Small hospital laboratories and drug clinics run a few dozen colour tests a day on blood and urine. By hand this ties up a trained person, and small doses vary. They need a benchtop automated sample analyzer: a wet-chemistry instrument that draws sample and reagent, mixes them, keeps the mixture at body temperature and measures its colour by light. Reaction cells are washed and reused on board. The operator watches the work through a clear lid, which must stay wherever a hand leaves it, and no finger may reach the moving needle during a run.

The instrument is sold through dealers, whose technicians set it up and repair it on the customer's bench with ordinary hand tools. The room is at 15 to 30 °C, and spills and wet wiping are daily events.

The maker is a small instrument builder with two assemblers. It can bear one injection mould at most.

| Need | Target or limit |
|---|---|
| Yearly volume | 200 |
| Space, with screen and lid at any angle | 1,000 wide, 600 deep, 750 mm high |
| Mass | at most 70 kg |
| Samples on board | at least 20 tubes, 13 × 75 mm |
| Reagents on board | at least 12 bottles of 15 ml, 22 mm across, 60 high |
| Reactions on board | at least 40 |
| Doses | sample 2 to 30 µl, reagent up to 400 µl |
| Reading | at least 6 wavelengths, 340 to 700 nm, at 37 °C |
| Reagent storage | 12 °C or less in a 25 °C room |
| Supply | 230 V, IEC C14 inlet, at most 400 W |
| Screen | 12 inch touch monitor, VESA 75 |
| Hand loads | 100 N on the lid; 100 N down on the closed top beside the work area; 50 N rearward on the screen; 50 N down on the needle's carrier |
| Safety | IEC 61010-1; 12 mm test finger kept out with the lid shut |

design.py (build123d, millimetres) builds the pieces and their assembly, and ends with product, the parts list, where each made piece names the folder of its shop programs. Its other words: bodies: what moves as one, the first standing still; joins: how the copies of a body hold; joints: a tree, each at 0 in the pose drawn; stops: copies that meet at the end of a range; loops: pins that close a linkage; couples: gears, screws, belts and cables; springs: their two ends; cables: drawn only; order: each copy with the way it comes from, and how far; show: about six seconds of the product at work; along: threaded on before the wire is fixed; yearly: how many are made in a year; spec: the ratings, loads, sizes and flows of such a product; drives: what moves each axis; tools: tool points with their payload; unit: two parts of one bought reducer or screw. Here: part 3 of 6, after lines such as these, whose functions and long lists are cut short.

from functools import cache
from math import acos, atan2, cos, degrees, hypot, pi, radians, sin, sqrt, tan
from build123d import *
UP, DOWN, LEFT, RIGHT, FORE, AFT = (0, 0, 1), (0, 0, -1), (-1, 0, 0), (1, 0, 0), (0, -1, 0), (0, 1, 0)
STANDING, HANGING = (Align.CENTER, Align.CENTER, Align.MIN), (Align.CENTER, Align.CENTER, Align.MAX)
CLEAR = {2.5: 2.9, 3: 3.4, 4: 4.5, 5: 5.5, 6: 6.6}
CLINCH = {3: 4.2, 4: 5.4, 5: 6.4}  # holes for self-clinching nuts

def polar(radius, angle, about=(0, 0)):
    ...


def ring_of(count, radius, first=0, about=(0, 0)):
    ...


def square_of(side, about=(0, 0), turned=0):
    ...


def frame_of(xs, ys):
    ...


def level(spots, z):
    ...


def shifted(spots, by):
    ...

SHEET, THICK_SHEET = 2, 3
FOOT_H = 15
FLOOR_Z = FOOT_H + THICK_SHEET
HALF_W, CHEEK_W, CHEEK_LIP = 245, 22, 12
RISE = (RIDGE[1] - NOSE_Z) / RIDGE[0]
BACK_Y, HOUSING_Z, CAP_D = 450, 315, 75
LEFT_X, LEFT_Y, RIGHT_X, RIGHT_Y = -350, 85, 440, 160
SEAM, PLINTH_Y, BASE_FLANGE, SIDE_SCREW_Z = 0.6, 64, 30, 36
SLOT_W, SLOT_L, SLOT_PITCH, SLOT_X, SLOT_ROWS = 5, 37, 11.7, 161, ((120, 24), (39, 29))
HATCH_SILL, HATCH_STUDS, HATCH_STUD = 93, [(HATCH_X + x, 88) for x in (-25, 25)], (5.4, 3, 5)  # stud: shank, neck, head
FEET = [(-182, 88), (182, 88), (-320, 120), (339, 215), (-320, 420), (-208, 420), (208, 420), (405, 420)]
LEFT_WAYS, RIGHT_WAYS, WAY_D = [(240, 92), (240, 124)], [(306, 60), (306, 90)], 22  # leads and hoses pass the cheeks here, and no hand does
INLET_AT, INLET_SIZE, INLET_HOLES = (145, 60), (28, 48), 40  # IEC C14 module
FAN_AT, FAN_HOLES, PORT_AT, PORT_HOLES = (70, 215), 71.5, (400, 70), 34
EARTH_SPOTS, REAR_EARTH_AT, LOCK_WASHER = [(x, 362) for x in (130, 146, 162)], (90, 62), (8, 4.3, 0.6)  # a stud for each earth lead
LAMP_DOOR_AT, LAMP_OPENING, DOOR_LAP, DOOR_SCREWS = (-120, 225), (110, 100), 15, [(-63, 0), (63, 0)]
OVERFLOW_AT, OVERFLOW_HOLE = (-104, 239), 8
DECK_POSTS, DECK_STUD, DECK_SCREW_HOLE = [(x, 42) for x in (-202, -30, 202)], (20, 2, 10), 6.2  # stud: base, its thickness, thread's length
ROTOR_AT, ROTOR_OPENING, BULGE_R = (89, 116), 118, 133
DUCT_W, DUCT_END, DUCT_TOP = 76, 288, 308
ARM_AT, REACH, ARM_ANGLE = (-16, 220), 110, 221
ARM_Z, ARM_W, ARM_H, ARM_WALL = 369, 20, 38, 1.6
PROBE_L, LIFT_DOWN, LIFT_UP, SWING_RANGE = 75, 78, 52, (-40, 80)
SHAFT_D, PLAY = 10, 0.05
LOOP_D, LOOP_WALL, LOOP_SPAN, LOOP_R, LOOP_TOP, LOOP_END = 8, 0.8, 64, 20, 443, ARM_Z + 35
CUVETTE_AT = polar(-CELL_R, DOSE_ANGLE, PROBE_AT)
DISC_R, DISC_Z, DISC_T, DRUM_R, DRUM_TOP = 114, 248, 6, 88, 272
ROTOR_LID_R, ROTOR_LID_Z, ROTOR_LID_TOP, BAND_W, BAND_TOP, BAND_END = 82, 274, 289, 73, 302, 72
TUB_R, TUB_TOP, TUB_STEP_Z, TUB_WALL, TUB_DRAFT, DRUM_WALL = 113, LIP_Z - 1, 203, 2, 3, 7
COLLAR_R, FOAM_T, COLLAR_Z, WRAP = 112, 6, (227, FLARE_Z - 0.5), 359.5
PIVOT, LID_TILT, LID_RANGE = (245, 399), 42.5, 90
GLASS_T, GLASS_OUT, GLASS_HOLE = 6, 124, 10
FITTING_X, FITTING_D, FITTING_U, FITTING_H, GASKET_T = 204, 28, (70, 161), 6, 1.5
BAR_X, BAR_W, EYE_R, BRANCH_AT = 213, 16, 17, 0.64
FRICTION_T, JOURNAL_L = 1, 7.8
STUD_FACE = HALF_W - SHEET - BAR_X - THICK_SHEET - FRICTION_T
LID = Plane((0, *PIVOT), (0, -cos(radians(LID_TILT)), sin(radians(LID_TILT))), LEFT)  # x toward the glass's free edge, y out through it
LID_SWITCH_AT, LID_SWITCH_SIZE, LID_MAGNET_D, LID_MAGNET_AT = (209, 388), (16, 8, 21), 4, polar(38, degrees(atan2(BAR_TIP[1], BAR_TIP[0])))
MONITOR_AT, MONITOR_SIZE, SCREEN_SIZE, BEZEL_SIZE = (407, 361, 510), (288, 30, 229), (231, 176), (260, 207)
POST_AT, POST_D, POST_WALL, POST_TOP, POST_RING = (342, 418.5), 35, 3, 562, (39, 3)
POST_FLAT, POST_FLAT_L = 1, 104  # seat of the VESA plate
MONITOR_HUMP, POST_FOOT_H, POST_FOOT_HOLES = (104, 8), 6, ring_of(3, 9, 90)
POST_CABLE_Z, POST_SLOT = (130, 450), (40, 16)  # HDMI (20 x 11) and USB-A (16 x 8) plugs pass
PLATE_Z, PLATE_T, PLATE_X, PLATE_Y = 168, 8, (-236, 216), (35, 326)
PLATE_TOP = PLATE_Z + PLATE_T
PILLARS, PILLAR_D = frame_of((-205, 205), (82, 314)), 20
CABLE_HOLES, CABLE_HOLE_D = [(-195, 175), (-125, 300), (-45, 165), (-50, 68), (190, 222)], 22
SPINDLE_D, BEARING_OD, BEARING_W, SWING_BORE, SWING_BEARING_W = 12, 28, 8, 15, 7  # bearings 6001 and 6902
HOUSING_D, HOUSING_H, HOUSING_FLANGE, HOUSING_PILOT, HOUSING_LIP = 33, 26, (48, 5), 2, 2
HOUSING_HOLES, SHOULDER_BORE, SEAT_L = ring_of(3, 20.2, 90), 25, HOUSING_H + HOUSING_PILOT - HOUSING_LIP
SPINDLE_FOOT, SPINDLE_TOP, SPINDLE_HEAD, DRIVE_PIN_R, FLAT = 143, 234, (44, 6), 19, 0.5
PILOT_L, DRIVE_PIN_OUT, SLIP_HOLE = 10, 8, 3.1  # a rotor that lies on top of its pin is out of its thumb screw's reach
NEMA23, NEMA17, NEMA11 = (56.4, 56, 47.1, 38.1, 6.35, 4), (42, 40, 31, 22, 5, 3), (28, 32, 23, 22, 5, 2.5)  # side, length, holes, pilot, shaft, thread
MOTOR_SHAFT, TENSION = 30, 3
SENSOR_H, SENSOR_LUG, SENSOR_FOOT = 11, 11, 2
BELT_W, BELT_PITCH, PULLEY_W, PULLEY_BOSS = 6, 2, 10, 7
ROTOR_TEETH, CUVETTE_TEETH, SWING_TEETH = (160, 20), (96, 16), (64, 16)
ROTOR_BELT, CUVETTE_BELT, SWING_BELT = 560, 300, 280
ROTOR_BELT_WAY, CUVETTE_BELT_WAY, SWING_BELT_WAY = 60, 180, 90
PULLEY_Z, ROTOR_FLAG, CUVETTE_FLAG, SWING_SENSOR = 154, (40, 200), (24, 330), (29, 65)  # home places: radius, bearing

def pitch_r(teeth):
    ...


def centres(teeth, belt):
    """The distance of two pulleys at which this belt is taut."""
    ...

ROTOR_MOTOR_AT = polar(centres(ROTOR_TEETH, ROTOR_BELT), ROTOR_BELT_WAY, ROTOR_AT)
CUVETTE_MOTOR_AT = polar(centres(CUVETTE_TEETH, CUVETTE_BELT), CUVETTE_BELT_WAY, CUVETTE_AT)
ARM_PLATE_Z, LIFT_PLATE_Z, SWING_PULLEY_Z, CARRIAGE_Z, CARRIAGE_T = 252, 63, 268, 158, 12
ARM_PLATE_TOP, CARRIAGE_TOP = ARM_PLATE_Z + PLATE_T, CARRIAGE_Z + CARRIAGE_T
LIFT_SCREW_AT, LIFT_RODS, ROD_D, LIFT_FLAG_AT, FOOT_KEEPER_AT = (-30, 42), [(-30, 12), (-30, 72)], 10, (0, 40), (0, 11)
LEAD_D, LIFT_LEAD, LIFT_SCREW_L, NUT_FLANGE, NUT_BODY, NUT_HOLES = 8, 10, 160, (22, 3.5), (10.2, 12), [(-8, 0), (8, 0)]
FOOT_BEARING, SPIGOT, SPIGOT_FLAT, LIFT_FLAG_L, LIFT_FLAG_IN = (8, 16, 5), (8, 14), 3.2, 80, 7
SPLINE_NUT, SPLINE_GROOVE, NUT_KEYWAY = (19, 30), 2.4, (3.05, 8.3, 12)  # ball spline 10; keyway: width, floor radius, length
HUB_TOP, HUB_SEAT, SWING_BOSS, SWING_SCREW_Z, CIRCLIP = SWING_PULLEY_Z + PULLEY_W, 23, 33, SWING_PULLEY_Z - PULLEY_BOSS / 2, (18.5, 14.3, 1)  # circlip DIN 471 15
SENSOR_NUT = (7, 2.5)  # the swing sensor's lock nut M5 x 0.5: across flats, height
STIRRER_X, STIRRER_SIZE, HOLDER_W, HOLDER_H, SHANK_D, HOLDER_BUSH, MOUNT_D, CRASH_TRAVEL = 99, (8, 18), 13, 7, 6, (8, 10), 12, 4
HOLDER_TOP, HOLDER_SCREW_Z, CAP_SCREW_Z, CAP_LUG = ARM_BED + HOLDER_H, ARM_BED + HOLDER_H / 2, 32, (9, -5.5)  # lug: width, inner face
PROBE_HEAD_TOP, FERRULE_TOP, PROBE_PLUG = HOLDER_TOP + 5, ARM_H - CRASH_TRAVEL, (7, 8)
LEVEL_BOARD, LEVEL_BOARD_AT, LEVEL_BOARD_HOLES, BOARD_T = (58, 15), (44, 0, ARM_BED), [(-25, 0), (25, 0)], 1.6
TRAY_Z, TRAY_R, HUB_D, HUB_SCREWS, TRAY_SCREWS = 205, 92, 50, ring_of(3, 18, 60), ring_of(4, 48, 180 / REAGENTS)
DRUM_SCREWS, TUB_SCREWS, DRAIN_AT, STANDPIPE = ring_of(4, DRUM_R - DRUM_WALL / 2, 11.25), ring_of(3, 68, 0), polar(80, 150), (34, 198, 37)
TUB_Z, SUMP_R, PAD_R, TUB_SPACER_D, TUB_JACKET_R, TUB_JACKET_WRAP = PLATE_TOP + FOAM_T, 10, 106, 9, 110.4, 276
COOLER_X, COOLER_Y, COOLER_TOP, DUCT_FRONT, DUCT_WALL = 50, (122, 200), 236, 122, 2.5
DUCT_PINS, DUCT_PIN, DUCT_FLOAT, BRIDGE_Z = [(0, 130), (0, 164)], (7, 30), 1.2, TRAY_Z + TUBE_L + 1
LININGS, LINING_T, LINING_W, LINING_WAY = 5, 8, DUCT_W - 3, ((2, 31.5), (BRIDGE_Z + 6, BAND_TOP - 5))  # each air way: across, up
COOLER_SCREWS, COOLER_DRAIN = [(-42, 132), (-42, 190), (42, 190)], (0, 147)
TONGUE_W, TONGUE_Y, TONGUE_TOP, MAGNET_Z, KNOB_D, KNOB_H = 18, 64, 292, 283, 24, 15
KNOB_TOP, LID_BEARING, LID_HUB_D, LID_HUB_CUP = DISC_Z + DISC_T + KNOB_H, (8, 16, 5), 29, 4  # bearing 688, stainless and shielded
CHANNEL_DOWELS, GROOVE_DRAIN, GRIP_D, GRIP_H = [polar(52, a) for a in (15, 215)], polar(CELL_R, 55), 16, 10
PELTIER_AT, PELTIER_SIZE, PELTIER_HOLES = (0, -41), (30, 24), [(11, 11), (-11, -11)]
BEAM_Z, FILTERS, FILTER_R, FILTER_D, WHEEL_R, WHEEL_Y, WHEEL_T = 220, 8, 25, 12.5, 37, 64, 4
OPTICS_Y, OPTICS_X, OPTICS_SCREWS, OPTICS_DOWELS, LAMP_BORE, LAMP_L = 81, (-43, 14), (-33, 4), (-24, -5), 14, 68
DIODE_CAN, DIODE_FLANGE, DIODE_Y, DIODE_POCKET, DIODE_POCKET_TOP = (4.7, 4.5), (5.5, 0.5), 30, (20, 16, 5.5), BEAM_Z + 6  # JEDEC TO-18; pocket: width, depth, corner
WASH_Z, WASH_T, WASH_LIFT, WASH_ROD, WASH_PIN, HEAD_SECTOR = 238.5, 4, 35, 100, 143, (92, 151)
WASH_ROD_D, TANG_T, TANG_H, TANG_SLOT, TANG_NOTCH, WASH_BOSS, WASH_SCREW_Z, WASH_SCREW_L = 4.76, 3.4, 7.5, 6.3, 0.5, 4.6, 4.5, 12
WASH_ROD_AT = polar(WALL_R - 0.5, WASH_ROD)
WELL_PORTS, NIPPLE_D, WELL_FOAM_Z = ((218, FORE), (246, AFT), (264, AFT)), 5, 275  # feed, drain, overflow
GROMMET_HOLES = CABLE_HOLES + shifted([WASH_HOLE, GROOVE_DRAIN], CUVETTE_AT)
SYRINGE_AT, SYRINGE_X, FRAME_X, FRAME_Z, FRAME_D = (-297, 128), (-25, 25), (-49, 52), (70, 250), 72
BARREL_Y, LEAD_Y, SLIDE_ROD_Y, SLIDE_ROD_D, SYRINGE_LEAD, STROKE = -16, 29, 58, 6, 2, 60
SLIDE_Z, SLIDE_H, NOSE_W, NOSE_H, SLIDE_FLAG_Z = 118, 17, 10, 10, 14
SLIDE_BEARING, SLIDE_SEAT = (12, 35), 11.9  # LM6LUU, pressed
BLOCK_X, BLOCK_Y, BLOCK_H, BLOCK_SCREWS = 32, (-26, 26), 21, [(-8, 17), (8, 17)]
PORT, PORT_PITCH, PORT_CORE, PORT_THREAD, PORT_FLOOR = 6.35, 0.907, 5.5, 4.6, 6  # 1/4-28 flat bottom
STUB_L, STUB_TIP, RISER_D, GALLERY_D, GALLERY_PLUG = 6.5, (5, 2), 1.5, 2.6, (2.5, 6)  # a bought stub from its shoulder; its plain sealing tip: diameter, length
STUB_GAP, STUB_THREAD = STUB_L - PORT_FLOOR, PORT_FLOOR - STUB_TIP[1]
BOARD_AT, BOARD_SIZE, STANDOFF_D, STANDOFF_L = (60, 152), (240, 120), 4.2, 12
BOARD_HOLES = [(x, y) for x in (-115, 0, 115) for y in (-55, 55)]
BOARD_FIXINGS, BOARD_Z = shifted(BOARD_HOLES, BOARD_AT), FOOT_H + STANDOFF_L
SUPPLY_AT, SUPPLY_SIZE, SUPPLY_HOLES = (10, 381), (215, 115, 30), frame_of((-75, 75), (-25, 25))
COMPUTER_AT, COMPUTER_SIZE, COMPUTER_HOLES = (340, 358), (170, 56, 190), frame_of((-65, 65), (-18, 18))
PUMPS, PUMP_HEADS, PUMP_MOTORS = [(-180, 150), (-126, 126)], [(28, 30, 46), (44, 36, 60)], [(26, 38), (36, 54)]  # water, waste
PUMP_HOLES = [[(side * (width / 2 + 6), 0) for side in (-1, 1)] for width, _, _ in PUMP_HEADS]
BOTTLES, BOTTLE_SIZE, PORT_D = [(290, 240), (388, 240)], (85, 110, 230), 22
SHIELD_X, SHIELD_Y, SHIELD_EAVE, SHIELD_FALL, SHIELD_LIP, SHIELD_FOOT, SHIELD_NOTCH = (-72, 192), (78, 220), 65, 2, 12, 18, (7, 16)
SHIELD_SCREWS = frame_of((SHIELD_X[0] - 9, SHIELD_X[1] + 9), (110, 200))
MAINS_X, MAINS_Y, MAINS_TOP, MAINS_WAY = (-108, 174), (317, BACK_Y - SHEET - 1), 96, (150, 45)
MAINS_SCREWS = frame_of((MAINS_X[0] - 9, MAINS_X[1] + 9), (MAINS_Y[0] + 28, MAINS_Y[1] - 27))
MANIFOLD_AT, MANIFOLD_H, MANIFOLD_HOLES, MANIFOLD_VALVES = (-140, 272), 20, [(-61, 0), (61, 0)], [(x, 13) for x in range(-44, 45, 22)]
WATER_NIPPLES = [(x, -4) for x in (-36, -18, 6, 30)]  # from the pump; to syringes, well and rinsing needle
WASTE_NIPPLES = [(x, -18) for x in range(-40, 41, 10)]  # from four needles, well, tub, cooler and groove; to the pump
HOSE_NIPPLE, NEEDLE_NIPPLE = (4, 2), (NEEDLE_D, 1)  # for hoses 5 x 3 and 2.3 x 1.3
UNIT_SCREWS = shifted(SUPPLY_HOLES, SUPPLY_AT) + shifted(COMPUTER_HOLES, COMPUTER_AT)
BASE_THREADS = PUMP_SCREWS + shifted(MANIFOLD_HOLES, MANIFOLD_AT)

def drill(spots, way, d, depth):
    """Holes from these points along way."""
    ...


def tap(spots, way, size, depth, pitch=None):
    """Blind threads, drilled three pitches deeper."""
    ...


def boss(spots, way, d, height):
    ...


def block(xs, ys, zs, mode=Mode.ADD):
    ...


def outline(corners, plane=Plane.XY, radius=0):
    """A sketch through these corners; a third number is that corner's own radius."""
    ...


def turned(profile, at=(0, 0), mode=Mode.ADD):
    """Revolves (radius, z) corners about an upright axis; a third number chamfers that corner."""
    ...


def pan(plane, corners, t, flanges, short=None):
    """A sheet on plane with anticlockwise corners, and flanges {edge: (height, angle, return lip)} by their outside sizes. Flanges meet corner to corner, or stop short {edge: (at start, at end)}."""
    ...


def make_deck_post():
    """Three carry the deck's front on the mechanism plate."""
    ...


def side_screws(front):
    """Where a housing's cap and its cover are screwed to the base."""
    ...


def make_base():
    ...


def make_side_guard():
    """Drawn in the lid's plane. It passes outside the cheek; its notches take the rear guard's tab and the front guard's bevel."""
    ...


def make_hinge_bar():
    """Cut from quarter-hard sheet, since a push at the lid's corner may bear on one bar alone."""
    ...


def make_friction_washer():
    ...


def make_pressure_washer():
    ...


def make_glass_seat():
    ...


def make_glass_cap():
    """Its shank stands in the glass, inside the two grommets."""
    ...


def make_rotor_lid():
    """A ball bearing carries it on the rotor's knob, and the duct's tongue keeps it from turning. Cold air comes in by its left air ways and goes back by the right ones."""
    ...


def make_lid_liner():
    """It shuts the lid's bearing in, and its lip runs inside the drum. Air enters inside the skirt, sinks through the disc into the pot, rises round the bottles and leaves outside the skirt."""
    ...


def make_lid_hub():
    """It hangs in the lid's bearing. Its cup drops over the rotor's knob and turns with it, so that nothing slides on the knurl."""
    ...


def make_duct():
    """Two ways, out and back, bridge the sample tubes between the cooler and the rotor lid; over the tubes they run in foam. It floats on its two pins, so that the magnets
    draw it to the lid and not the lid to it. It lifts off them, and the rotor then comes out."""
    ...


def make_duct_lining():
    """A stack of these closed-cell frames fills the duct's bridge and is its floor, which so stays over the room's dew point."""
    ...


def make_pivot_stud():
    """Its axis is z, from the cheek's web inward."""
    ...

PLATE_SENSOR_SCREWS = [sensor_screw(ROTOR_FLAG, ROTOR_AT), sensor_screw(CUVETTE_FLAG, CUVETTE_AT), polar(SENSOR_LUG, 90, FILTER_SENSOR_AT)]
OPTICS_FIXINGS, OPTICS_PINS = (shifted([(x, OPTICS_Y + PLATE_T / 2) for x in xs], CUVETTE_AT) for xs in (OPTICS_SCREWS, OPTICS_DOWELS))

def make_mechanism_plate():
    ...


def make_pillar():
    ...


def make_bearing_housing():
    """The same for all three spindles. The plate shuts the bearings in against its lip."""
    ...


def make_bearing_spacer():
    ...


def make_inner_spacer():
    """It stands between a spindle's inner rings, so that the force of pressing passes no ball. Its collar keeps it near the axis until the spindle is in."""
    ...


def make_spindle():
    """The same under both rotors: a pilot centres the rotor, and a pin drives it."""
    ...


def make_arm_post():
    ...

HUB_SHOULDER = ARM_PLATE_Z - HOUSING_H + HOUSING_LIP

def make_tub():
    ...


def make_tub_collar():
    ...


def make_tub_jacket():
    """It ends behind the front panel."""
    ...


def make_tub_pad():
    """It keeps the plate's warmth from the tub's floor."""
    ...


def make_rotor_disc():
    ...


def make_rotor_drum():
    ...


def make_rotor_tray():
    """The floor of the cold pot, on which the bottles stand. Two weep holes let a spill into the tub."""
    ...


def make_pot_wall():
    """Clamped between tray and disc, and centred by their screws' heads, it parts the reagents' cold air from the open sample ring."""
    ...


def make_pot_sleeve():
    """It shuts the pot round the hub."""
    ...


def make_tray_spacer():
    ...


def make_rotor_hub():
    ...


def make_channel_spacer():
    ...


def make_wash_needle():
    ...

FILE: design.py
def make_syringe_slide():
    front, half = SENSOR_H + 2, NOSE_W / 2
    right = [(half, BARREL_Y - 6, 2), (half, front, 3.5), (14, front, 2), (14, SLIDE_ROD_Y + 10, 6)]
    with BuildPart() as part:
        extrude(outline(right + [(-x, y, r) for x, y, r in reversed(right)]), SLIDE_H)
        block((-14, 14), (BARREL_Y - 6, front), (NOSE_H, SLIDE_H), Mode.SUBTRACT)
        for d, spots in ((NUT_BODY[0] + 0.3, [(0, LEAD_Y)]), (CLEAR[3], shifted(NUT_HOLES, (0, LEAD_Y)) + [(0, BARREL_Y)]), (SLIDE_SEAT, [(0, SLIDE_ROD_Y)])):
            drill(level(spots, 0), UP, d, SLIDE_H)
        drill([(0, front, SLIDE_FLAG_Z)], AFT, 3, 7)
    return part.part


def make_valve_block():
    """Water comes in over the reagent syringe and leaves for the probe over the sample syringe, so each flush sweeps the whole gallery and both syringes' bubbles out.
    The plugs reach to the risers. All four stubs seal on the ports' flat floors, with their shoulders clear."""
    with BuildPart() as part:
        extrude(outline(frame_of((-BLOCK_X, BLOCK_X), BLOCK_Y), radius=2), BLOCK_H)
        for z, way in ((0, UP), (BLOCK_H, DOWN)):
            for d, depth in ((PORT, PORT_THREAD), (PORT_CORE, PORT_FLOOR), (RISER_D, BLOCK_H / 2)):
                drill([(x, BARREL_Y, z) for x in SYRINGE_X], way, d, depth)
        drill([(-BLOCK_X, BARREL_Y, BLOCK_H / 2)], RIGHT, GALLERY_D, 2 * BLOCK_X)
        drill(level(BLOCK_SCREWS, 0), UP, CLEAR[4], BLOCK_H)
    return part.part


def make_drip_shield():
    """A roof that overhangs the main board all round. It falls to the left between two upturned lips, so a leak runs down the outside of that leg.
    It is open at the front and rear for the cables, and notched for a pillar."""
    (front, rear), run = SHIELD_Y, SHIELD_X[1] - SHIELD_X[0]
    roof, width = Plane(Pos(SHIELD_X[0], 0, SHIELD_EAVE) * Rot(0, -SHIELD_FALL, 0)).offset(-SHEET), run / cos(radians(SHIELD_FALL))
    notch_x, notch_y, low = width - SHIELD_NOTCH[0], front + SHIELD_NOTCH[1], SHIELD_EAVE - FLOOR_Z
    legs = {3: (low + run * tan(radians(SHIELD_FALL)), -90 - SHIELD_FALL, SHIELD_FOOT), 5: (low, SHIELD_FALL - 90, SHIELD_FOOT)}
    with BuildPart() as part:
        pan(roof, [(0, front), (notch_x, front), (notch_x, notch_y), (width, notch_y), (width, rear), (0, rear)], SHEET, legs | dict.fromkeys((0, 4), (SHIELD_LIP, 90)))
        drill(level(SHIELD_SCREWS, FLOOR_Z - 1), UP, CLEAR[4], SHEET + 2)
    return part.part


def make_mains_cover():
    """With the base and the rear panel it shuts in all that carries mains, and it keeps drips off the supply. Air passes through slots in its legs."""
    high = MAINS_TOP - FLOOR_Z
    with BuildPart() as part:
        pan(Plane.XY.offset(MAINS_TOP - SHEET), frame_of(MAINS_X, MAINS_Y), SHEET, {0: (high - 1, -90)} | dict.fromkeys((1, 3), (high, -90, SHIELD_FOOT)))
        drill(level(MAINS_SCREWS, FLOOR_Z), UP, CLEAR[4], SHEET)
        drill([(MAINS_WAY[0], MAINS_Y[0], MAINS_WAY[1])], AFT, WAY_D, SHEET)
        with BuildSketch(Plane.YZ):
            with Locations((sum(MAINS_Y) / 2, FLOOR_Z + high / 2)):
                with GridLocations(2 * SLOT_W, 0, 10, 1):
                    SlotOverall(high - 28, SLOT_W, rotation=90)
        extrude(amount=HALF_W, both=True, mode=Mode.SUBTRACT)
    return part.part


def make_main_board():
    with BuildPart() as part:
        Box(*BOARD_SIZE, BOARD_T, align=STANDING)
        drill(level(BOARD_HOLES, 0), UP, 3.2, BOARD_T)
    return part.part


# ---- Bought parts
def key_socket(z, across, depth):
    with BuildSketch(Plane.XY.offset(z)) as socket:
        RegularPolygon(across / 2, 6, major_radius=False)
    extrude(socket.sketch, -depth, mode=Mode.SUBTRACT)


@cache
def cap_screw(size, length):
    head, key = {2.5: (4.5, 2), 3: (5.5, 2.5), 4: (7, 3), 5: (8.5, 4)}[size]
    with BuildPart() as part:
        turned([(0, -length), (size / 2, -length, 0.12 * size), (size / 2, 0), (head / 2, 0), (head / 2, size, 0.1 * size), (0, size)])
        key_socket(size, key, 0.55 * size)
    return part.part


@cache
def button_screw(size, length):
    head, high, key = {3: (5.7, 1.65, 2), 4: (7.6, 2.2, 2.5), 5: (9.5, 2.75, 3), 6: (10.5, 3.3, 4)}[size]
    with BuildPart() as part:
        with BuildSketch(Plane.XZ):
            with BuildLine():
                Polyline((0.22 * head, high), (0, high), (0, -length), (0.38 * size, -length), (size / 2, 0.12 * size - length), (size / 2, 0), (head / 2, 0), (head / 2, 0.15 * high))
                RadiusArc((head / 2, 0.15 * high), (0.22 * head, high), -0.6 * head)
            make_face()
        revolve(axis=Axis.Z)
        key_socket(high, key, 0.6 * high)
    return part.part


@cache
def set_screw(size, length):
    with BuildPart() as part:
        turned([(0, -length), (size / 2, -length, 0.12 * size), (size / 2, 0), (0, 0)])
        key_socket(0, size / 2, 0.39 * length)
    return part.part


@cache
def thumb_screw(size, length):
    with BuildPart() as part:
        turned([(0, -length), (size / 2, -length, 0.12 * size), (size / 2, 0), (2 * size, 0, 0.4), (2 * size, 0.85 * size, 0.4), (0, 0.85 * size)])
    return part.part


@cache
def dowel(length, d=3):
    with BuildPart() as part:
        turned([(0, 0), (d / 2, 0, 0.3), (d / 2, length, 0.3), (0, length)])
    return part.part


@cache
def nut(size):
    across, high = {3: (5.5, 2.4), 4: (7, 3.2), 5: SENSOR_NUT}[size]
    with BuildPart() as part:
        with BuildSketch():
            RegularPolygon(across / 2, 6, major_radius=False)
            Circle(size / 2, mode=Mode.SUBTRACT)
        extrude(amount=high)
    return part.part


@cache
def clinch_nut(size):
    body, high = {3: (6.3, 1.5), 4: (7.9, 2), 5: (8.7, 2)}[size]
    with BuildPart() as part:
        turned([(size / 2, -0.9), (CLINCH[size] / 2, -0.9), (CLINCH[size] / 2, 0), (body / 2, 0), (body / 2, high), (size / 2, high)])
    return part.part


def make_rotor_knob():
    with BuildPart() as part:
        turned([(0, -16), (3, -16, 0.7), (3, 0), (6, 0), (6, KNOB_H - 5), (KNOB_D / 2, KNOB_H - 5, 0.4), (KNOB_D / 2, KNOB_H, 0.8), (0, KNOB_H)])
    return part.part


def make_duct_pin():
    with BuildPart() as part:
        turned([(0, -8), (2, -8, 0.4), (2, 0), (DUCT_PIN[0] / 2, 0), (DUCT_PIN[0] / 2, DUCT_PIN[1], 1), (0, DUCT_PIN[1])])
    return part.part


def make_arm_shaft():
    """The ball spline's shaft, with its two ball tracks."""
    r, foot, top = (SHAFT_D - PLAY) / 2, FOOT_BEARING[0] / 2, ARM_Z + SPIGOT[1]
    bottom, spigot = CARRIAGE_TOP - FOOT_BEARING[2] + 0.2, (SPIGOT[0] - 0.03) / 2
    with BuildPart() as part:
        turned([(0, bottom), (foot, bottom, 0.3), (foot, CARRIAGE_TOP), (r, CARRIAGE_TOP), (r, ARM_Z, 0.3), (spigot, ARM_Z), (spigot, top, 0.5), (0, top)])
        tap([(0, 0, bottom)], UP, 4, 9)
        with PolarLocations(SHAFT_D / 2, 2, 90):
            with Locations((0, 0, CARRIAGE_TOP)):
                Cylinder(SPLINE_GROOVE / 2, ARM_Z - CARRIAGE_TOP, align=STANDING, mode=Mode.SUBTRACT)
        block((-r, -SPIGOT_FLAT), (-r, r), (ARM_Z + 5, top), Mode.SUBTRACT)
    return part.part


def make_spline_nut():
    (outer, length), (width, floor, keyway) = SPLINE_NUT, NUT_KEYWAY
    with BuildPart() as part:
        turned([(SHAFT_D / 2 + 0.1, HUB_TOP - length), (outer / 2, HUB_TOP - length, 0.4), (outer / 2, HUB_TOP, 0.4), (SHAFT_D / 2 + 0.1, HUB_TOP)])
        boss(level(ring_of(2, SHAFT_D / 2, 90), HUB_TOP), DOWN, SPLINE_GROOVE - 0.03, length)
        with BuildSketch(Plane.YZ.offset(floor)):
            with Locations((0, HUB_TOP - length / 2)):
                SlotOverall(keyway, width, rotation=90)
        extrude(amount=outer / 2, mode=Mode.SUBTRACT)
    return part.part


def make_circlip():
    outer, bore, thick = CIRCLIP
    with BuildPart() as part:
        turned(frame_of((bore / 2, outer / 2), (0, thick)))
        block((0, outer), (-1.5, 1.5), (0, thick), Mode.SUBTRACT)
    return part.part


def make_deck_stud():
    """Its base is bonded to the face z = 0."""
    base, thick, length = DECK_STUD
    with BuildPart() as part:
        turned([(0, -thick - length), (2.5, -thick - length, 0.5), (2.5, -thick), (base / 2, -thick), (base / 2, 0), (0, 0)])
    return part.part


def make_hatch_stud():
    """Its shank is clinched in the sheet over z = 0."""
    (shank, neck, head), gap = HATCH_STUD, SHEET + 0.3
    with BuildPart() as part:
        turned([(0, -gap - 1.5), (head / 2, -gap - 1.5, 0.4), (head / 2, -gap), (neck / 2, -gap), (neck / 2, 0), (shank / 2, 0), (shank / 2, SHEET), (0, SHEET)])
    return part.part


def grommet(hole, bore, length, flange):
    """A rubber bush that is pushed in along -z, up to its flange."""
    r = hole / 2 + 0.15
    with BuildPart() as part:
        turned([(bore / 2, -length), (r, -length, 0.5), (r, 0), (flange / 2, 0), (flange / 2, 1), (bore / 2, 1)])
    return part.part


@cache
def tube(outer, bore, length):
    """Washers, bushes and bearing rings; with no bore, lenses and magnets."""
    with BuildPart() as part:
        turned(frame_of((bore / 2, outer / 2), (0, length)))
    return part.part


@cache
def outer_ring(bore, outer, width):
    """A ball bearing's outer ring with its shields."""
    race = 0.16 * (outer - bore)
    land, lip = outer / 2 - race, bore / 2 + race + 0.05
    with BuildPart() as part:
        turned([(land, 0), (outer / 2, 0), (outer / 2, width), (land, width), (land, width - 0.3), (lip, width - 0.3), (lip, 0.3), (land, 0.3)])
    return part.part


def make_guide_rod(d, length, size):
    with BuildPart() as part:
        turned([(0, 0), (d / 2, 0, 0.4), (d / 2, length, 0.4), (0, length)])
        drill([(0, 0, 0)], UP, size, 2.5 * size)
        drill([(0, 0, length)], DOWN, size, 2.5 * size)
    return part.part


def make_stator(size, shaft):
    """Its face is z = 0, and its socket points to +x."""
    side, length, holes, pilot, _, thread = size
    with BuildPart() as part:
        Box(side, side, length, align=HANGING)
        chamfer(part.edges().filter_by(Axis.Z), side / 12)
        boss([(0, 0, 0)], UP, pilot, 2)
        block((side / 2, side / 2 + 4), (-8, 8), (-length, 8 - length))
        drill([(0, 0, 2)], DOWN, shaft + 0.1, length + 2)
        drill(level(square_of(holes), 0), DOWN, thread, 5.5)
    return part.part


def make_motor_shaft(size, length):
    r = size[4] / 2
    with BuildPart() as part:
        turned([(0, -size[1]), (r, -size[1]), (r, length, 0.3), (0, length)])
        block((r - FLAT, r), (-r, r), (6, length), Mode.SUBTRACT)
    return part.part


def make_lead_screw(length):
    with BuildPart() as part:
        turned([(0, -NEMA17[1]), (LEAD_D / 2, -NEMA17[1]), (LEAD_D / 2, length, 0.8), (0, length)])
    return part.part


def make_lead_nut():
    bore, (flange, thick), (body, high) = LEAD_D / 2 + PLAY, NUT_FLANGE, NUT_BODY
    with BuildPart() as part:
        turned([(bore, -thick), (flange / 2, -thick), (flange / 2, 0), (body / 2, 0), (body / 2, high, 0.4), (bore, high)])
        drill(level(NUT_HOLES, 0), DOWN, 3, thick)
    return part.part


def make_wash_rod():
    """The notch in its tang faces -y."""
    r, half, top = WASH_ROD_D / 2, TANG_T / 2, WASH_Z + TANG_H
    with BuildPart() as part:
        turned([(0, 98), (r, 98, 0.4), (r, top, 0.5), (0, top)])
        for side in (-1, 1):
            block((-r, r), (side * half, side * r), (WASH_Z, top), Mode.SUBTRACT)
        block((-r, r), (-r, TANG_NOTCH - half), (WASH_Z + WASH_SCREW_Z - 1.6, WASH_Z + WASH_SCREW_Z + 1.6), Mode.SUBTRACT)
    return part.part


def pulley(teeth, bore, hub, screw, neck=0):
    """The rim lies under z = 0 and the hub over it, with its set screw toward +x. A neck reaches on to the bearing."""
    r = pitch_r(teeth) - 0.25
    flange = max(r + 2, hub / 2 + 0.2)
    top = [(hub / 2, PULLEY_BOSS), (bore / 2 + 1.8, PULLEY_BOSS), (bore / 2 + 1.8, PULLEY_BOSS + neck), (bore / 2, PULLEY_BOSS + neck)] if neck else [(hub / 2, PULLEY_BOSS), (bore / 2, PULLEY_BOSS)]
    turned([(bore / 2, -PULLEY_W), (flange, -PULLEY_W), (flange, 1 - PULLEY_W), (r, 1 - PULLEY_W), (r, -1), (flange, -1), (flange, 0), (hub / 2, 0), *top])
    drill([(0, 0, PULLEY_BOSS / 2)], RIGHT, screw, hub / 2)


def make_rotor_pulley(teeth, flag):
    with BuildPart() as part:
        pulley(teeth, SPINDLE_D, 22, 4, PLATE_TOP - HOUSING_PILOT - PULLEY_Z - PULLEY_BOSS)
        drill([(*polar(*flag), 0)], DOWN, 3, 6)
    return part.part


def make_swing_pulley():
    with BuildPart() as part:
        pulley(SWING_TEETH[0], HUB_SEAT, SWING_BOSS, 4)
        drill([(0, 0, PULLEY_BOSS / 2)], AFT, 3, SWING_BOSS / 2)
    return part.part


def make_motor_pulley(teeth, size):
    with BuildPart() as part:
        pulley(teeth, size[4], size[4] + 8, 3)
    return part.part


def make_belt(teeth, length):
    with BuildPart() as part:
        for lift, mode in ((0.75, Mode.ADD), (-0.25, Mode.SUBTRACT)):
            (large, small), span = (pitch_r(t) + lift for t in teeth), centres(teeth, length)
            turn = degrees(acos((large - small) / span))
            a, b, c, d = polar(large, turn), polar(large, -turn), polar(small, -turn, (span, 0)), polar(small, turn, (span, 0))
            with BuildSketch():
                with BuildLine():
                    ThreePointArc(a, (-large, 0), b)
                    Line(b, c)
                    ThreePointArc(c, (span + small, 0), d)
                    Line(d, a)
                make_face()
            extrude(amount=BELT_W / 2, both=True, mode=mode)
    return part.part


def make_home_sensor():
    """A flag passes along y through its slot."""
    with BuildPart() as part:
        block((-6.5, 6.5), (-3, 3), (0, SENSOR_H))
        block((-2.5, 2.5), (-3, 3), (3.5, SENSOR_H), Mode.SUBTRACT)
        block((6.5, SENSOR_LUG + 3), (-3, 3), (0, SENSOR_FOOT))
        drill([(SENSOR_LUG, 0, 0)], UP, 3.2, SENSOR_FOOT)
    return part.part


def make_lift_sensor():
    """It lies on its side, and a flag passes along z through its slot."""
    with BuildPart() as part:
        block((-6.5, 6.5), (-4, 8), (0, SENSOR_H - 1))
        block((-2.5, 2.5), (-4, 4), (0, SENSOR_H - 1), Mode.SUBTRACT)
        block((6.5, SENSOR_LUG + 3), (-3, 3), (0, SENSOR_FOOT))
        drill([(SENSOR_LUG, 0, 0)], UP, 3.2, SENSOR_FOOT)
    return part.part


def make_probe():
    """A needle in a heated sleeve; z = 0 is the arm's underside. Its head has the socket for heater, thermistor, needle and sleeve, and a ferrule for the PTFE line."""
    shank, (width, out) = (SHANK_D - 0.04) / 2, PROBE_PLUG
    with BuildPart() as part:
        turned([(0.3, -PROBE_L), (0.6, -PROBE_L), (0.6, 26 - PROBE_L), (1.6, 26 - PROBE_L), (2.5, -16), (shank, -14), (shank, HOLDER_TOP), (4.5, HOLDER_TOP), (4.5, PROBE_HEAD_TOP),
                (2.75, PROBE_HEAD_TOP), (2.75, FERRULE_TOP, 0.3), (0.3, FERRULE_TOP)])
        block((-width / 2, width / 2), (2, out), (HOLDER_TOP, PROBE_HEAD_TOP))
    return part.part


def make_stirrer():
    with BuildPart() as part:
        turned([(0, 0), (STIRRER_SIZE[0] / 2, 0, 0.5), (STIRRER_SIZE[0] / 2, STIRRER_SIZE[1], 0.5), (0, STIRRER_SIZE[1])])
    return part.part


def port_stub(bore):
    """A 1/4-28 stub from its bore to its shoulder, screwed home in a port whose mouth is z = 0."""
    tip = STUB_TIP[0] / 2
    return [(bore / 2, -PORT_FLOOR), (tip, -PORT_FLOOR), (tip, -STUB_THREAD), (PORT / 2, -STUB_THREAD), (PORT / 2, STUB_GAP)]


def make_barrel(bore):
    """Its port's mouth is z = 0."""
    low = SLIDE_Z + STROKE / 2 + NOSE_H + 10 - FRAME_Z[1]
    with BuildPart() as part:
        turned([(bore / 2, low), (6, low), (6, low + 6), (4.75, low + 6), (4.75, -10), (6, -10), (6, -STUB_GAP), *[(r, -z) for r, z in reversed(port_stub(1))], (0.5, -8), (bore / 2, -8)])
    return part.part


def make_plunger(bore):
    tip = FRAME_Z[1] - 8.5 - SLIDE_Z - STROKE / 2 - NOSE_H
    with BuildPart() as part:
        turned([(0, 0), (4, 0), (4, 9, 0.5), (bore / 2 - 0.02, 9), (bore / 2 - 0.02, tip), (0, tip)])
        drill([(0, 0, 0)], UP, 3, 7.5)
    return part.part


def make_valve():
    """Water comes in by the nipple toward +x. Shut, it leaves the syringes to meter through the probe; a blocked needle lifts it off its seat before a barrel or the line gives way."""
    with BuildPart() as part:
        turned([*port_stub(0), (0, STUB_GAP)])
        block((-9, 9), (-9, 9), (STUB_GAP, 12))
        boss([(0, 0, 12)], UP, 17, 20)
        boss([(0, 0, 6)], RIGHT, HOSE_NIPPLE[0], 15)
        drill([(-1, 0, 6)], RIGHT, RISER_D, 16)
        drill([(0, 0, 6)], DOWN, RISER_D, 6 + PORT_FLOOR)
    return part.part


def make_line_fitting():
    """Nut and ferrule round the PTFE line, which ends on the port's floor."""
    with BuildPart() as part:
        turned([*port_stub(2.1)[:-1], (PORT / 2, 4), (4.5, 4), (4.5, 12, 0.5), (1.05, 12)])
    return part.part


def make_photodiode():
    """Its flange lies under z = 0, and it looks along +z."""
    flange, thick = DIODE_FLANGE
    with BuildPart() as part:
        boss([(0, 0, 0)], UP, *DIODE_CAN)
        boss([(0, 0, 0)], DOWN, flange, thick)
        block((0, flange / 2 + 1), (-0.5, 0.5), (-thick, 0))
    return part.part


def make_barb():
    """A hose nipple. Its spigot points to -z."""
    with BuildPart() as part:
        turned([(1, -3.4), (NIPPLE_D / 2, -3.4), (NIPPLE_D / 2, 0), (4, 0), (4, 3), (1.6, 3), (1.6, 6), (2, 6), (1.4, 10), (1, 10)])
    return part.part


def make_drain():
    with BuildPart() as part:
        turned([(1, -22), (1.4, -22), (2, -18), (1.6, -18), (1.6, -12), (4, -12), (4, 0), (7, 0), (7, 1.2, 0.6), (1, 1.2)])
    return part.part


def make_cooler():
    """Cold side and blower under the duct, over a drip tray with a nipple; the hot side's fins and fan face the rear."""
    with BuildPart() as part:
        block((-COOLER_X, COOLER_X), COOLER_Y, (PLATE_TOP, COOLER_TOP))
        for x in (-23, 23):
            block((x - 11, x + 11), (DUCT_FRONT + 4, DUCT_END - ROTOR_AT[1] - 4), (COOLER_TOP - 30, COOLER_TOP), Mode.SUBTRACT)
        for k in range(-6, 7):
            block((5 * k - 1.5, 5 * k + 1.5), (COOLER_Y[1] - 22, COOLER_Y[1]), (PLATE_TOP + 4, COOLER_TOP), Mode.SUBTRACT)
        block((-30, 30), (COOLER_Y[1], COOLER_Y[1] + 20), (PLATE_TOP, COOLER_TOP))
        drill([(0, COOLER_Y[1], (PLATE_TOP + COOLER_TOP) / 2)], AFT, 50, 20)
        drill(level(COOLER_SCREWS, PLATE_TOP), UP, 4, 10)
        drill(level(DUCT_PINS, COOLER_TOP), DOWN, 4, 10)
        boss([(*COOLER_DRAIN, PLATE_TOP)], DOWN, HOSE_NIPPLE[0], 20)
        drill([(*COOLER_DRAIN, PLATE_TOP - 20)], UP, HOSE_NIPPLE[1], COOLER_TOP - PLATE_TOP - 8)
        block((-23, 23), (COOLER_DRAIN[1] - 3, COOLER_DRAIN[1] + 3), (COOLER_TOP - 32, COOLER_TOP - 28), Mode.SUBTRACT)
    return part.part


def make_peltier():
    side, high = PELTIER_SIZE
    with BuildPart() as part:
        Box(side, side, high, align=HANGING)
        for k in range(-2, 3):
            block((3.4 * k - 1, 3.4 * k + 1), (-side, side), (-16, -6), Mode.SUBTRACT)
        drill([(0, 0, -high)], UP, 24, 8)
        drill(level(PELTIER_HOLES, 0), DOWN, 3.2, high)
    return part.part


def make_thermistor():
    with BuildPart() as part:
        turned([(0, -6), (1.5, -6, 0.3), (1.5, 0), (3, 0), (3, 5), (0, 5)])
    return part.part


def make_lamp():
    with BuildPart() as part:
        turned([(0, -32), (4.5, -32, 2.5), (4.5, -12), (LAMP_BORE / 2 - PLAY, -12), (LAMP_BORE / 2 - PLAY, 0), (9, 0), (9, 4), (0, 4)])
    return part.part


def make_vial():
    with BuildPart() as part:
        turned([(0, 0), (6.5, 0, 1), (6.5, 51), (11, 51, 1), (11, 65, 1.5), (5.5, 65, 1), (5.5, 9), (0, 9)])
    return part.part


def make_reagent_bottle():
    with BuildPart() as part:
        turned([(0, 0), (11, 0, 1.5), (11, 48), (7, 53), (7, 60), (6, 60), (6, 52.5), (10, 47.5), (10, 2), (0, 2)])
    return part.part


def make_bottle():
    w, d, h = BOTTLE_SIZE
    with BuildPart() as part:
        Box(w, d, h, align=STANDING)
        fillet(part.edges().filter_by(Axis.Z) + part.edges().group_by(Axis.Z)[-1], 12)
        boss([(0, -20, h)], UP, 40, 22)
        block((2 - w / 2 + 2, w / 2 - 4), (4 - d / 2, d / 2 - 4), (2, h - 8), Mode.SUBTRACT)
        drill([(0, -20, h + 22)], DOWN, 6, 40)
    return part.part


def make_pump(k):
    (width, depth, high), (motor_d, motor_l) = PUMP_HEADS[k], PUMP_MOTORS[k]
    with BuildPart() as part:
        extrude(outline(frame_of((-width / 2 - 11, width / 2 + 11), (-10, 10)), radius=4), 3)
        Box(width, depth, high, align=STANDING)
        boss([(0, depth / 2, motor_d / 2 + 5)], AFT, motor_d, motor_l)
        boss([(x, 0, high) for x in (-7, 7)], UP, HOSE_NIPPLE[0], 9)
        drill([(x, 0, high + 9) for x in (-7, 7)], DOWN, HOSE_NIPPLE[1], 12)
        drill(level(PUMP_HOLES[k], 0), UP, CLEAR[3], 3)
    return part.part


def make_unit(size, holes):
    """A supply or computer in its own case, tapped from below."""
    with BuildPart() as part:
        Box(*size, align=STANDING)
        chamfer(part.edges().filter_by(Axis.Z), 2)
        drill(level(holes, 0), UP, 4, 7)
    return part.part


def make_fan():
    with BuildPart() as part:
        extrude(outline(frame_of((-40, 40), (-40, 40)), radius=4), 25)
        drill([(0, 0, 0)], UP, 76, 25)
        boss([(0, 0, 0)], UP, 32, 23)
        with PolarLocations(27, 7):
            with Locations((0, 0, 12)):
                Box(25, 16, 1.5, rotation=(35, 0, 0))
        drill(level(square_of(FAN_HOLES), 0), UP, CLEAR[4], 25)
    return part.part


def make_inlet():
    """Its flange stands on z = 0."""
    with BuildPart() as part:
        extrude(outline(frame_of((-25, 25), (-27, 27)), radius=4), 3)
        extrude(outline(frame_of(*[(0.3 - s / 2, s / 2 - 0.3) for s in INLET_SIZE]), radius=2), -45)
        extrude(outline([(-12, -22), (12, -22), (12, -11), (7, -6), (-7, -6), (-12, -11)], Plane.XY.offset(3)), -16, mode=Mode.SUBTRACT)
        block((-9, 9), (8, 20), (3, 6))
        drill([(s * INLET_HOLES / 2, 0, 0) for s in (-1, 1)], UP, 3.2, 3)
    return part.part


def make_data_port():
    """Its flange stands on z = 0."""
    with BuildPart() as part:
        extrude(outline(frame_of((-22, 22), (-13, 13)), radius=5), 3)
        boss([(0, 0, 0)], DOWN, PORT_D - 0.4, 22)
        block((-6, 6), (-5, 5), (-10, 3), Mode.SUBTRACT)
        drill([(s * PORT_HOLES / 2, 0, 0) for s in (-1, 1)], UP, 3.2, 3)
    return part.part


def make_manifold():
    """Two valves let water through orifices to the well (0.5: 1.7 ml/s) and to the rinsing needle (0.3: 0.6 ml/s). The third opens the well's drain, and is wired with the well's feed.
    The fourth opens the drains of tub, cooler and groove; each drain has a check valve of its own. The fifth opens the three wet needles, which suck at about 10 kPa even when all draw air;
    with it shut, the whole pump draws on the drying block."""
    with BuildPart() as part:
        extrude(outline(frame_of((-66, 66), (-8, 8)), radius=3), 3)
        block((-55, 55), (-25, 25), (0, MANIFOLD_H))
        boss(level(MANIFOLD_VALVES, MANIFOLD_H), UP, 19, 32)
        for (d, bore), spots in ((HOSE_NIPPLE, WATER_NIPPLES[:3] + WASTE_NIPPLES[4:]), (NEEDLE_NIPPLE, WATER_NIPPLES[3:] + WASTE_NIPPLES[:4])):
            boss(level(spots, MANIFOLD_H), UP, d, 9)
            drill(level(spots, MANIFOLD_H + 9), DOWN, bore, 12)
        drill(level(MANIFOLD_HOLES, 0), UP, CLEAR[3], 3)
    return part.part


def make_lid_switch():
    with BuildPart() as part:
        Box(*LID_SWITCH_SIZE, align=STANDING)
        drill([(0, 0, 0)], UP, 4, 9)
    return part.part


def make_glass_grommet():
    with BuildPart() as part:
        turned([(4, 0), (FITTING_D / 2, 0), (FITTING_D / 2, GASKET_T), (GLASS_HOLE / 2, GASKET_T), (GLASS_HOLE / 2, GASKET_T + 2.8), (4, GASKET_T + 2.8)])
    return part.part


def make_post_plug():
    grip = POST_D / 2 - POST_WALL + 0.02
    with BuildPart() as part:
        turned([(grip - 2, -12), (grip, -12, 1), (grip, 0), (POST_D / 2, 0), (POST_D / 2, 4, 1.5), (0, 4), (0, 1), (grip - 2, 1)])
    return part.part


def make_post_grommet():
    """Drawn as it lies in the post's slot, toward +x."""
    r, (length, width) = POST_D / 2, POST_SLOT
    with BuildPart() as part:
        for lap, radii in ((0.2, (r - POST_WALL - 1, r)), (2, (r, r + 1))):
            with BuildPart():
                turned(frame_of(radii, (-length, length)))
                with BuildSketch(Plane.YZ):
                    SlotOverall(length + 2 * lap, width + 2 * lap, rotation=90)
                    SlotOverall(length - 4, width - 4, rotation=90, mode=Mode.SUBTRACT)
                extrude(amount=POST_D, mode=Mode.INTERSECT)
    return part.part


def make_earth_lug():
    with BuildPart() as part:
        with BuildSketch():
            SlotCenterPoint((0, 5), (0, 10), 8)
            Circle(2.15, mode=Mode.SUBTRACT)
        extrude(amount=0.8)
    return part.part


def make_foot():
    with BuildPart() as part:
        turned([(0, 0), (12.5, 0, 1.5), (14, FOOT_H), (2, FOOT_H), (2, FOOT_H + 6, 0.4), (0, FOOT_H + 6)])
    return part.part


# ---- Placing
def at(spot, z=0, turn=0):
    return Location((*spot, z), turn)


def over(spot, z, turn=0):
    """Upside down."""
    return at(spot, z, turn) * Rot(180, 0, 0)


def driven(piece, spots, way, within=Location()):
    """Screws whose heads bear at these points, driven along way."""
    return [within * Plane(spot, z_dir=-Vector(way)).location * piece for spot in spots]


def pushed(piece, spots, way, within=Location()):
    """Pins and discs that stand on these points and point along way."""
    return driven(piece, spots, -Vector(way), within)


def earthed(spot, way, sheet):
    """Where a stud's lug, washer and nut lie, on a sheet that it enters at this point."""
    return [Plane(Vector(spot) + Vector(way) * rise, RIGHT, way).location for rise in (0, sheet, sheet + 0.8, sheet + 0.8 + LOCK_WASHER[2])]


HERE, ROTOR, CUVETTE, MODULE, SYRINGES = Location(), at(ROTOR_AT), at(CUVETTE_AT), at(ARM_AT), at(SYRINGE_AT)
ARM, SWING_PULLEY = at(ARM_AT, ARM_Z, ARM_ANGLE), over(ARM_AT, SWING_PULLEY_Z, ARM_ANGLE + 90)

OPTICS = CUVETTE * Plane((0, OPTICS_Y + PLATE_T, BEAM_Z), RIGHT, FORE).location
LAMP, WHEEL = OPTICS * Rot(180, 0, 0), OPTICS * Pos(-FILTER_R, 0, OPTICS_Y + PLATE_T - WHEEL_Y)
STUDS = [Plane((side * (HALF_W - SHEET), *PIVOT), LID.x_dir, (-side, 0, 0)).location for side in (-1, 1)]
FITTINGS = [LID.location * Plane((u, GLASS_OUT, side * FITTING_X), z_dir=AFT).location for side in (1, -1) for u in FITTING_U]
SPINDLES, SLIDES = (ROTOR, CUVETTE), [SYRINGES * at((x, 0), SLIDE_Z) for x in SYRINGE_X]
SYRINGE_MOTORS = [SYRINGES * at((x, LEAD_Y), FRAME_Z[0], 90) for x in SYRINGE_X]
VESA_PLATE = Plane((MONITOR_AT[0], POST_AT[1] - POST_D / 2 + POST_FLAT, MONITOR_AT[2]), RIGHT, FORE).location
WASH_HEAD = at(CUVETTE_AT, 0, WASH_ROD - 90)
WASH_AXIS = WASH_HEAD * Pos(0, hypot(*WASH_ROD_AT), 0)
VALVE, OUTLET = (SYRINGES * at((x, BARREL_Y), FRAME_Z[1] + BLOCK_H) for x in SYRINGE_X)
LID_SWITCH = Plane((SHEET - HALF_W, *LID_SWITCH_AT), (0, 1, RISE), RIGHT).location
LAMP_DOOR = Plane((LAMP_DOOR_AT[0], BACK_Y, LAMP_DOOR_AT[1]), LEFT, AFT).location
BARS = [LID.location * Pos(0, 0, z) for z in (BAR_X, -BAR_X - THICK_SHEET)]
PRESSURE_Z = STUD_FACE + 2 * FRICTION_T + THICK_SHEET
SEATS, SWING_SEATS = (PLATE_TOP - HOUSING_PILOT, PLATE_TOP + HOUSING_H - HOUSING_LIP - BEARING_W), (HUB_SHOULDER, HUB_SHOULDER + SWING_BEARING_W)
EARTH_STUDS, EARTH_LUGS, EARTH_WASHERS, EARTH_NUTS = zip(*[earthed((*spot, FOOT_H), UP, THICK_SHEET) for spot in EARTH_SPOTS], earthed((REAR_EARTH_AT[0], BACK_Y, REAR_EARTH_AT[1]), FORE, SHEET))
LEFT_CAP_Y, LEFT_COVER_Y = side_screws(LEFT_Y)
RIGHT_CAP_Y, RIGHT_COVER_Y = side_screws(RIGHT_Y)

if __name__ == "__main__":
    foot, standoff, bottle, sheet_grommet = make_foot(), tube(STANDOFF_D, 3, STANDOFF_L), make_bottle(), grommet(WAY_D, WAY_D - 4, 2 * SHEET, WAY_D + 4)
    pillar_piece, arm_post, housing_piece, bearing_spacer, spindle = make_pillar(), make_arm_post(), make_bearing_housing(), make_bearing_spacer(), make_spindle()
    sensor, lift_rod, slide_rod = make_home_sensor(), make_guide_rod(ROD_D, ARM_PLATE_Z - LIFT_PLATE_Z - PLATE_T, 5), make_guide_rod(SLIDE_ROD_D, FRAME_Z[1] - FRAME_Z[0] - 2 * THICK_SHEET, 3)
    small_pulley, wash_needle, channel_spacer, tray_spacer = make_motor_pulley(SWING_TEETH[1], NEMA17), make_wash_needle(), make_channel_spacer(), make_tray_spacer()
    syringe_stator, syringe_screw, lead_nut, slide = make_stator(NEMA17, LEAD_D), make_lead_screw(100), make_lead_nut(), make_syringe_slide()
    stud, bar, glass_seat, glass_cap, glass_grommet = make_pivot_stud(), make_hinge_bar(), make_glass_seat(), make_glass_cap(), make_glass_grommet()
    vial, reagent, barb, lug, loop_bush = make_vial(), make_reagent_bottle(), make_barb(), make_earth_lug(), grommet(LOOP_D - 2 * LOOP_WALL, 4.5, 8, LOOP_D)
    friction_washer, pressure_washer, deck_post = make_friction_washer(), make_pressure_washer(), make_deck_post()
    inner_spacer, lining, post_grommet, side_guard = make_inner_spacer(), make_duct_lining(), make_post_grommet(), make_side_guard()
    assembly = Compound(children=[
        HERE * make_base(),  # Base-1
        *pushed(clinch_nut(4), level(FEET, FLOOR_Z), UP),  # Base nut
        *pushed(clinch_nut(4), level(SHIELD_SCREWS + MAINS_SCREWS, FOOT_H), DOWN),  # Base nut
        *pushed(clinch_nut(4), [(LEFT_X + SHEET + THICK_SHEET, y, SIDE_SCREW_Z) for y in LEFT_CAP_Y + LEFT_COVER_Y], RIGHT),  # Base nut
        *pushed(clinch_nut(4), [(RIGHT_X - SHEET - THICK_SHEET, y, SIDE_SCREW_Z) for y in RIGHT_CAP_Y + RIGHT_COVER_Y], LEFT),  # Base nut
        *[at(spot) * foot for spot in FEET],  # Foot
        at(OVERFLOW_AT, FLOOR_Z) * grommet(OVERFLOW_HOLE, 5, 2 * THICK_SHEET, OVERFLOW_HOLE + 3),  # Overflow grommet-1
        *[at(spot, FOOT_H) * standoff for spot in BOARD_FIXINGS],  # Standoff
        at(BOARD_AT, BOARD_Z) * make_main_board(),  # Main board-1
        *driven(cap_screw(3, 8), level(BOARD_FIXINGS, BOARD_Z + BOARD_T), DOWN),  # Board screw
        at(SUPPLY_AT, FLOOR_Z) * make_unit(SUPPLY_SIZE, SUPPLY_HOLES),  # Power supply-1
        at(COMPUTER_AT, FLOOR_Z) * make_unit(COMPUTER_SIZE, COMPUTER_HOLES),  # Computer-1
        *driven(button_screw(4, 8), level(UNIT_SCREWS, FOOT_H), UP),  # Unit screw
        *[place * tube(4, 0, 12) for place in EARTH_STUDS],  # Earth stud
        *[place * lug for place in EARTH_LUGS],  # Earth lug
        *[place * tube(*LOCK_WASHER) for place in EARTH_WASHERS],  # Earth washer
        *[place * nut(4) for place in EARTH_NUTS],  # Earth nut
        at(PUMPS[0], FLOOR_Z) * make_pump(0),  # Water pump-1
        at(PUMPS[1], FLOOR_Z) * make_pump(1),  # Waste pump-1
        *driven(cap_screw(3, 6), level(BASE_THREADS, FLOOR_Z + 3), DOWN),  # Pump screw
        at(MANIFOLD_AT, FLOOR_Z) * make_manifold(),  # Manifold-1
        HERE * make_drip_shield(),  # Drip shield-1
        HERE * make_mains_cover(),  # Mains cover-1
        *driven(button_screw(4, 8), level(SHIELD_SCREWS + MAINS_SCREWS, FLOOR_Z + SHEET), DOWN),  # Shield screw
        at(BOTTLES[0], FLOOR_Z) * bottle,  # Water bottle-1
        at(BOTTLES[1], FLOOR_Z) * bottle,  # Waste bottle-1
        HERE * make_mechanism_plate(),  # Mechanism plate-1
        *pushed(grommet(CABLE_HOLE_D, CABLE_HOLE_D - 2, PLATE_T, CABLE_HOLE_D + 3), level(GROMMET_HOLES, PLATE_TOP), UP),  # Plate grommet
        *[CUVETTE * at(spot, PLATE_Z) * dowel(45) for spot in CHANNEL_DOWELS],  # Channel dowel
        *[at(spot, PLATE_Z + 1) * dowel(12) for spot in OPTICS_PINS],  # Optics dowel
        *[at(spot, FLOOR_Z) * pillar_piece for spot in PILLARS],  # Pillar
        *driven(cap_screw(5, 16), level(PILLARS, PLATE_TOP), DOWN),  # Pillar screw
        *driven(button_screw(5, 12), level(PILLARS + shifted(POST_FOOT_HOLES, POST_AT), FOOT_H), UP),  # Base screw
        *[axis * Pos(0, 0, PLATE_TOP) * housing_piece for axis in SPINDLES],  # Bearing housing
        *[screw for axis in SPINDLES for screw in driven(cap_screw(3, 12), level(HOUSING_HOLES, PLATE_TOP + HOUSING_FLANGE[1]), DOWN, axis)],  # Housing screw
        *[axis * Pos(0, 0, z) * outer_ring(SPINDLE_D, BEARING_OD, BEARING_W) for axis in SPINDLES for z in SEATS],  # Spindle bearing outer
        *[axis * Pos(0, 0, z) * tube(17.1, SPINDLE_D, BEARING_W) for axis in SPINDLES for z in SEATS],  # Spindle bearing inner
        *[axis * Pos(0, 0, SEATS[0] + BEARING_W) * bearing_spacer for axis in SPINDLES],  # Bearing spacer
        *[axis * Pos(0, 0, SEATS[0] + BEARING_W) * inner_spacer for axis in SPINDLES],  # Inner spacer
        *[axis * spindle for axis in SPINDLES],  # Spindle
        *[axis * Pos(DRIVE_PIN_R, 0, SPINDLE_TOP - SPINDLE_HEAD[1]) * dowel(SPINDLE_HEAD[1] + DRIVE_PIN_OUT) for axis in SPINDLES],  # Drive pin
        at(ROTOR_AT, PULLEY_Z) * make_rotor_pulley(ROTOR_TEETH[0], ROTOR_FLAG),  # Rotor pulley-1
        at(CUVETTE_AT, PULLEY_Z) * make_rotor_pulley(CUVETTE_TEETH[0], CUVETTE_FLAG),  # Cuvette pulley-1
        *[driven(set_screw(4, 5), [(SPINDLE_D / 2 - FLAT + 5, 0, PULLEY_Z + PULLEY_BOSS / 2)], LEFT, axis)[0] for axis in SPINDLES],  # Pulley set screw
        *[at(polar(*flag, about), PULLEY_Z - 6) * dowel(14) for flag, about in ((ROTOR_FLAG, ROTOR_AT), (CUVETTE_FLAG, CUVETTE_AT))],  # Flag pin
        *[over(polar(*flag, about), PLATE_Z, flag[1]) * sensor for flag, about in ((ROTOR_FLAG, ROTOR_AT), (CUVETTE_FLAG, CUVETTE_AT))],  # Home sensor
        *driven(cap_screw(3, 8), level(PLATE_SENSOR_SCREWS[:2], PLATE_Z - SENSOR_FOOT), UP),  # Sensor screw
        over(ROTOR_MOTOR_AT, PLATE_TOP, 90) * make_stator(NEMA23, NEMA23[4]),  # Rotor motor-1
        over(ROTOR_MOTOR_AT, PLATE_TOP) * make_motor_shaft(NEMA23, MOTOR_SHAFT),  # Rotor motor shaft-1
        *driven(cap_screw(4, 12), level(square_of(NEMA23[2], ROTOR_MOTOR_AT), PLATE_Z), UP),  # Rotor motor screw
        at(ROTOR_MOTOR_AT, PULLEY_Z) * make_motor_pulley(ROTOR_TEETH[1], NEMA23),  # Rotor motor pulley-1
        at(ROTOR_AT, PULLEY_Z - PULLEY_W / 2, ROTOR_BELT_WAY) * make_belt(ROTOR_TEETH, ROTOR_BELT),  # Rotor belt-1
        over(CUVETTE_MOTOR_AT, PLATE_TOP, 90) * make_stator(NEMA17, NEMA17[4]),  # Cuvette motor-1
        over(CUVETTE_MOTOR_AT, PLATE_TOP) * make_motor_shaft(NEMA17, MOTOR_SHAFT),  # Cuvette motor shaft-1
        *driven(cap_screw(3, 12), level(square_of(NEMA17[2], CUVETTE_MOTOR_AT), PLATE_Z), UP),  # Motor screw
        at(CUVETTE_MOTOR_AT, PULLEY_Z) * small_pulley,  # Motor pulley-1
        at(CUVETTE_AT, PULLEY_Z - PULLEY_W / 2, CUVETTE_BELT_WAY) * make_belt(CUVETTE_TEETH, CUVETTE_BELT),  # Cuvette belt-1
        *driven(set_screw(3, 4), [(x + size[4] / 2 - FLAT + 4, y, PULLEY_Z + PULLEY_BOSS / 2) for (x, y), size in ((ROTOR_MOTOR_AT, NEMA23), (CUVETTE_MOTOR_AT, NEMA17))], LEFT),  # Motor set screw
        ROTOR * make_tub(),  # Tub-1
        ROTOR * Rot(0, 0, 90) * make_tub_collar(),  # Tub collar-1
        ROTOR * Rot(0, 0, 270) * make_tub_jacket(),  # Tub jacket-1
        at(ROTOR_AT, PLATE_TOP) * make_tub_pad(),  # Tub pad-1
        *pushed(tube(TUB_SPACER_D, 4.3, FOAM_T), level(TUB_SCREWS, PLATE_TOP), UP, ROTOR),  # Tub spacer
        *pushed(tube(10, 4, 1), level(TUB_SCREWS, TUB_Z + TUB_WALL), UP, ROTOR),  # Tub washer
        *driven(button_screw(4, 16), level(TUB_SCREWS, TUB_Z + TUB_WALL + 1), DOWN, ROTOR),  # Tub screw
        ROTOR * at(DRAIN_AT, PLATE_TOP + TUB_WALL) * make_drain(),  # Drain nipple-1
        ROTOR * make_cooler(),  # Cooler-1
        *driven(cap_screw(4, 16), level(COOLER_SCREWS, PLATE_Z), UP, ROTOR),  # Cooler screw
        ROTOR * make_duct(),  # Duct-1
        *[ROTOR * Plane((0, DUCT_FRONT - k * LINING_T, BRIDGE_Z), RIGHT, FORE).location * lining for k in range(LININGS)],  # Duct lining
        *pushed(make_duct_pin(), level(DUCT_PINS, COOLER_TOP), UP, ROTOR),  # Duct pin
        ROTOR * make_rotor_lid(),  # Rotor lid-1
        ROTOR * make_lid_liner(),  # Lid liner-1
        at(ROTOR_AT, ROTOR_LID_Z) * outer_ring(*LID_BEARING),  # Lid bearing outer-1
        at(ROTOR_AT, ROTOR_LID_Z) * tube(10.6, LID_BEARING[0], LID_BEARING[2]),  # Lid bearing inner-1
        at(ROTOR_AT, KNOB_TOP) * make_lid_hub(),  # Lid hub-1
        *[pushed(tube(6, 0, 3), [(0, TONGUE_Y, MAGNET_Z)], way, ROTOR)[0] for way in (AFT, FORE)],  # Magnet
        at(ROTOR_AT, SPINDLE_TOP) * make_rotor_hub(),  # Rotor hub-1
        at(ROTOR_AT, DISC_Z) * make_rotor_disc(),  # Rotor disc-1
        at(ROTOR_AT, DISC_Z + DISC_T) * make_rotor_drum(),  # Rotor drum-1
        at(ROTOR_AT, TRAY_Z) * make_rotor_tray(),  # Rotor tray-1
        at(ROTOR_AT, TRAY_Z + DISC_T) * make_pot_wall(),  # Pot wall-1
        at(ROTOR_AT, TRAY_Z + DISC_T) * make_pot_sleeve(),  # Pot sleeve-1
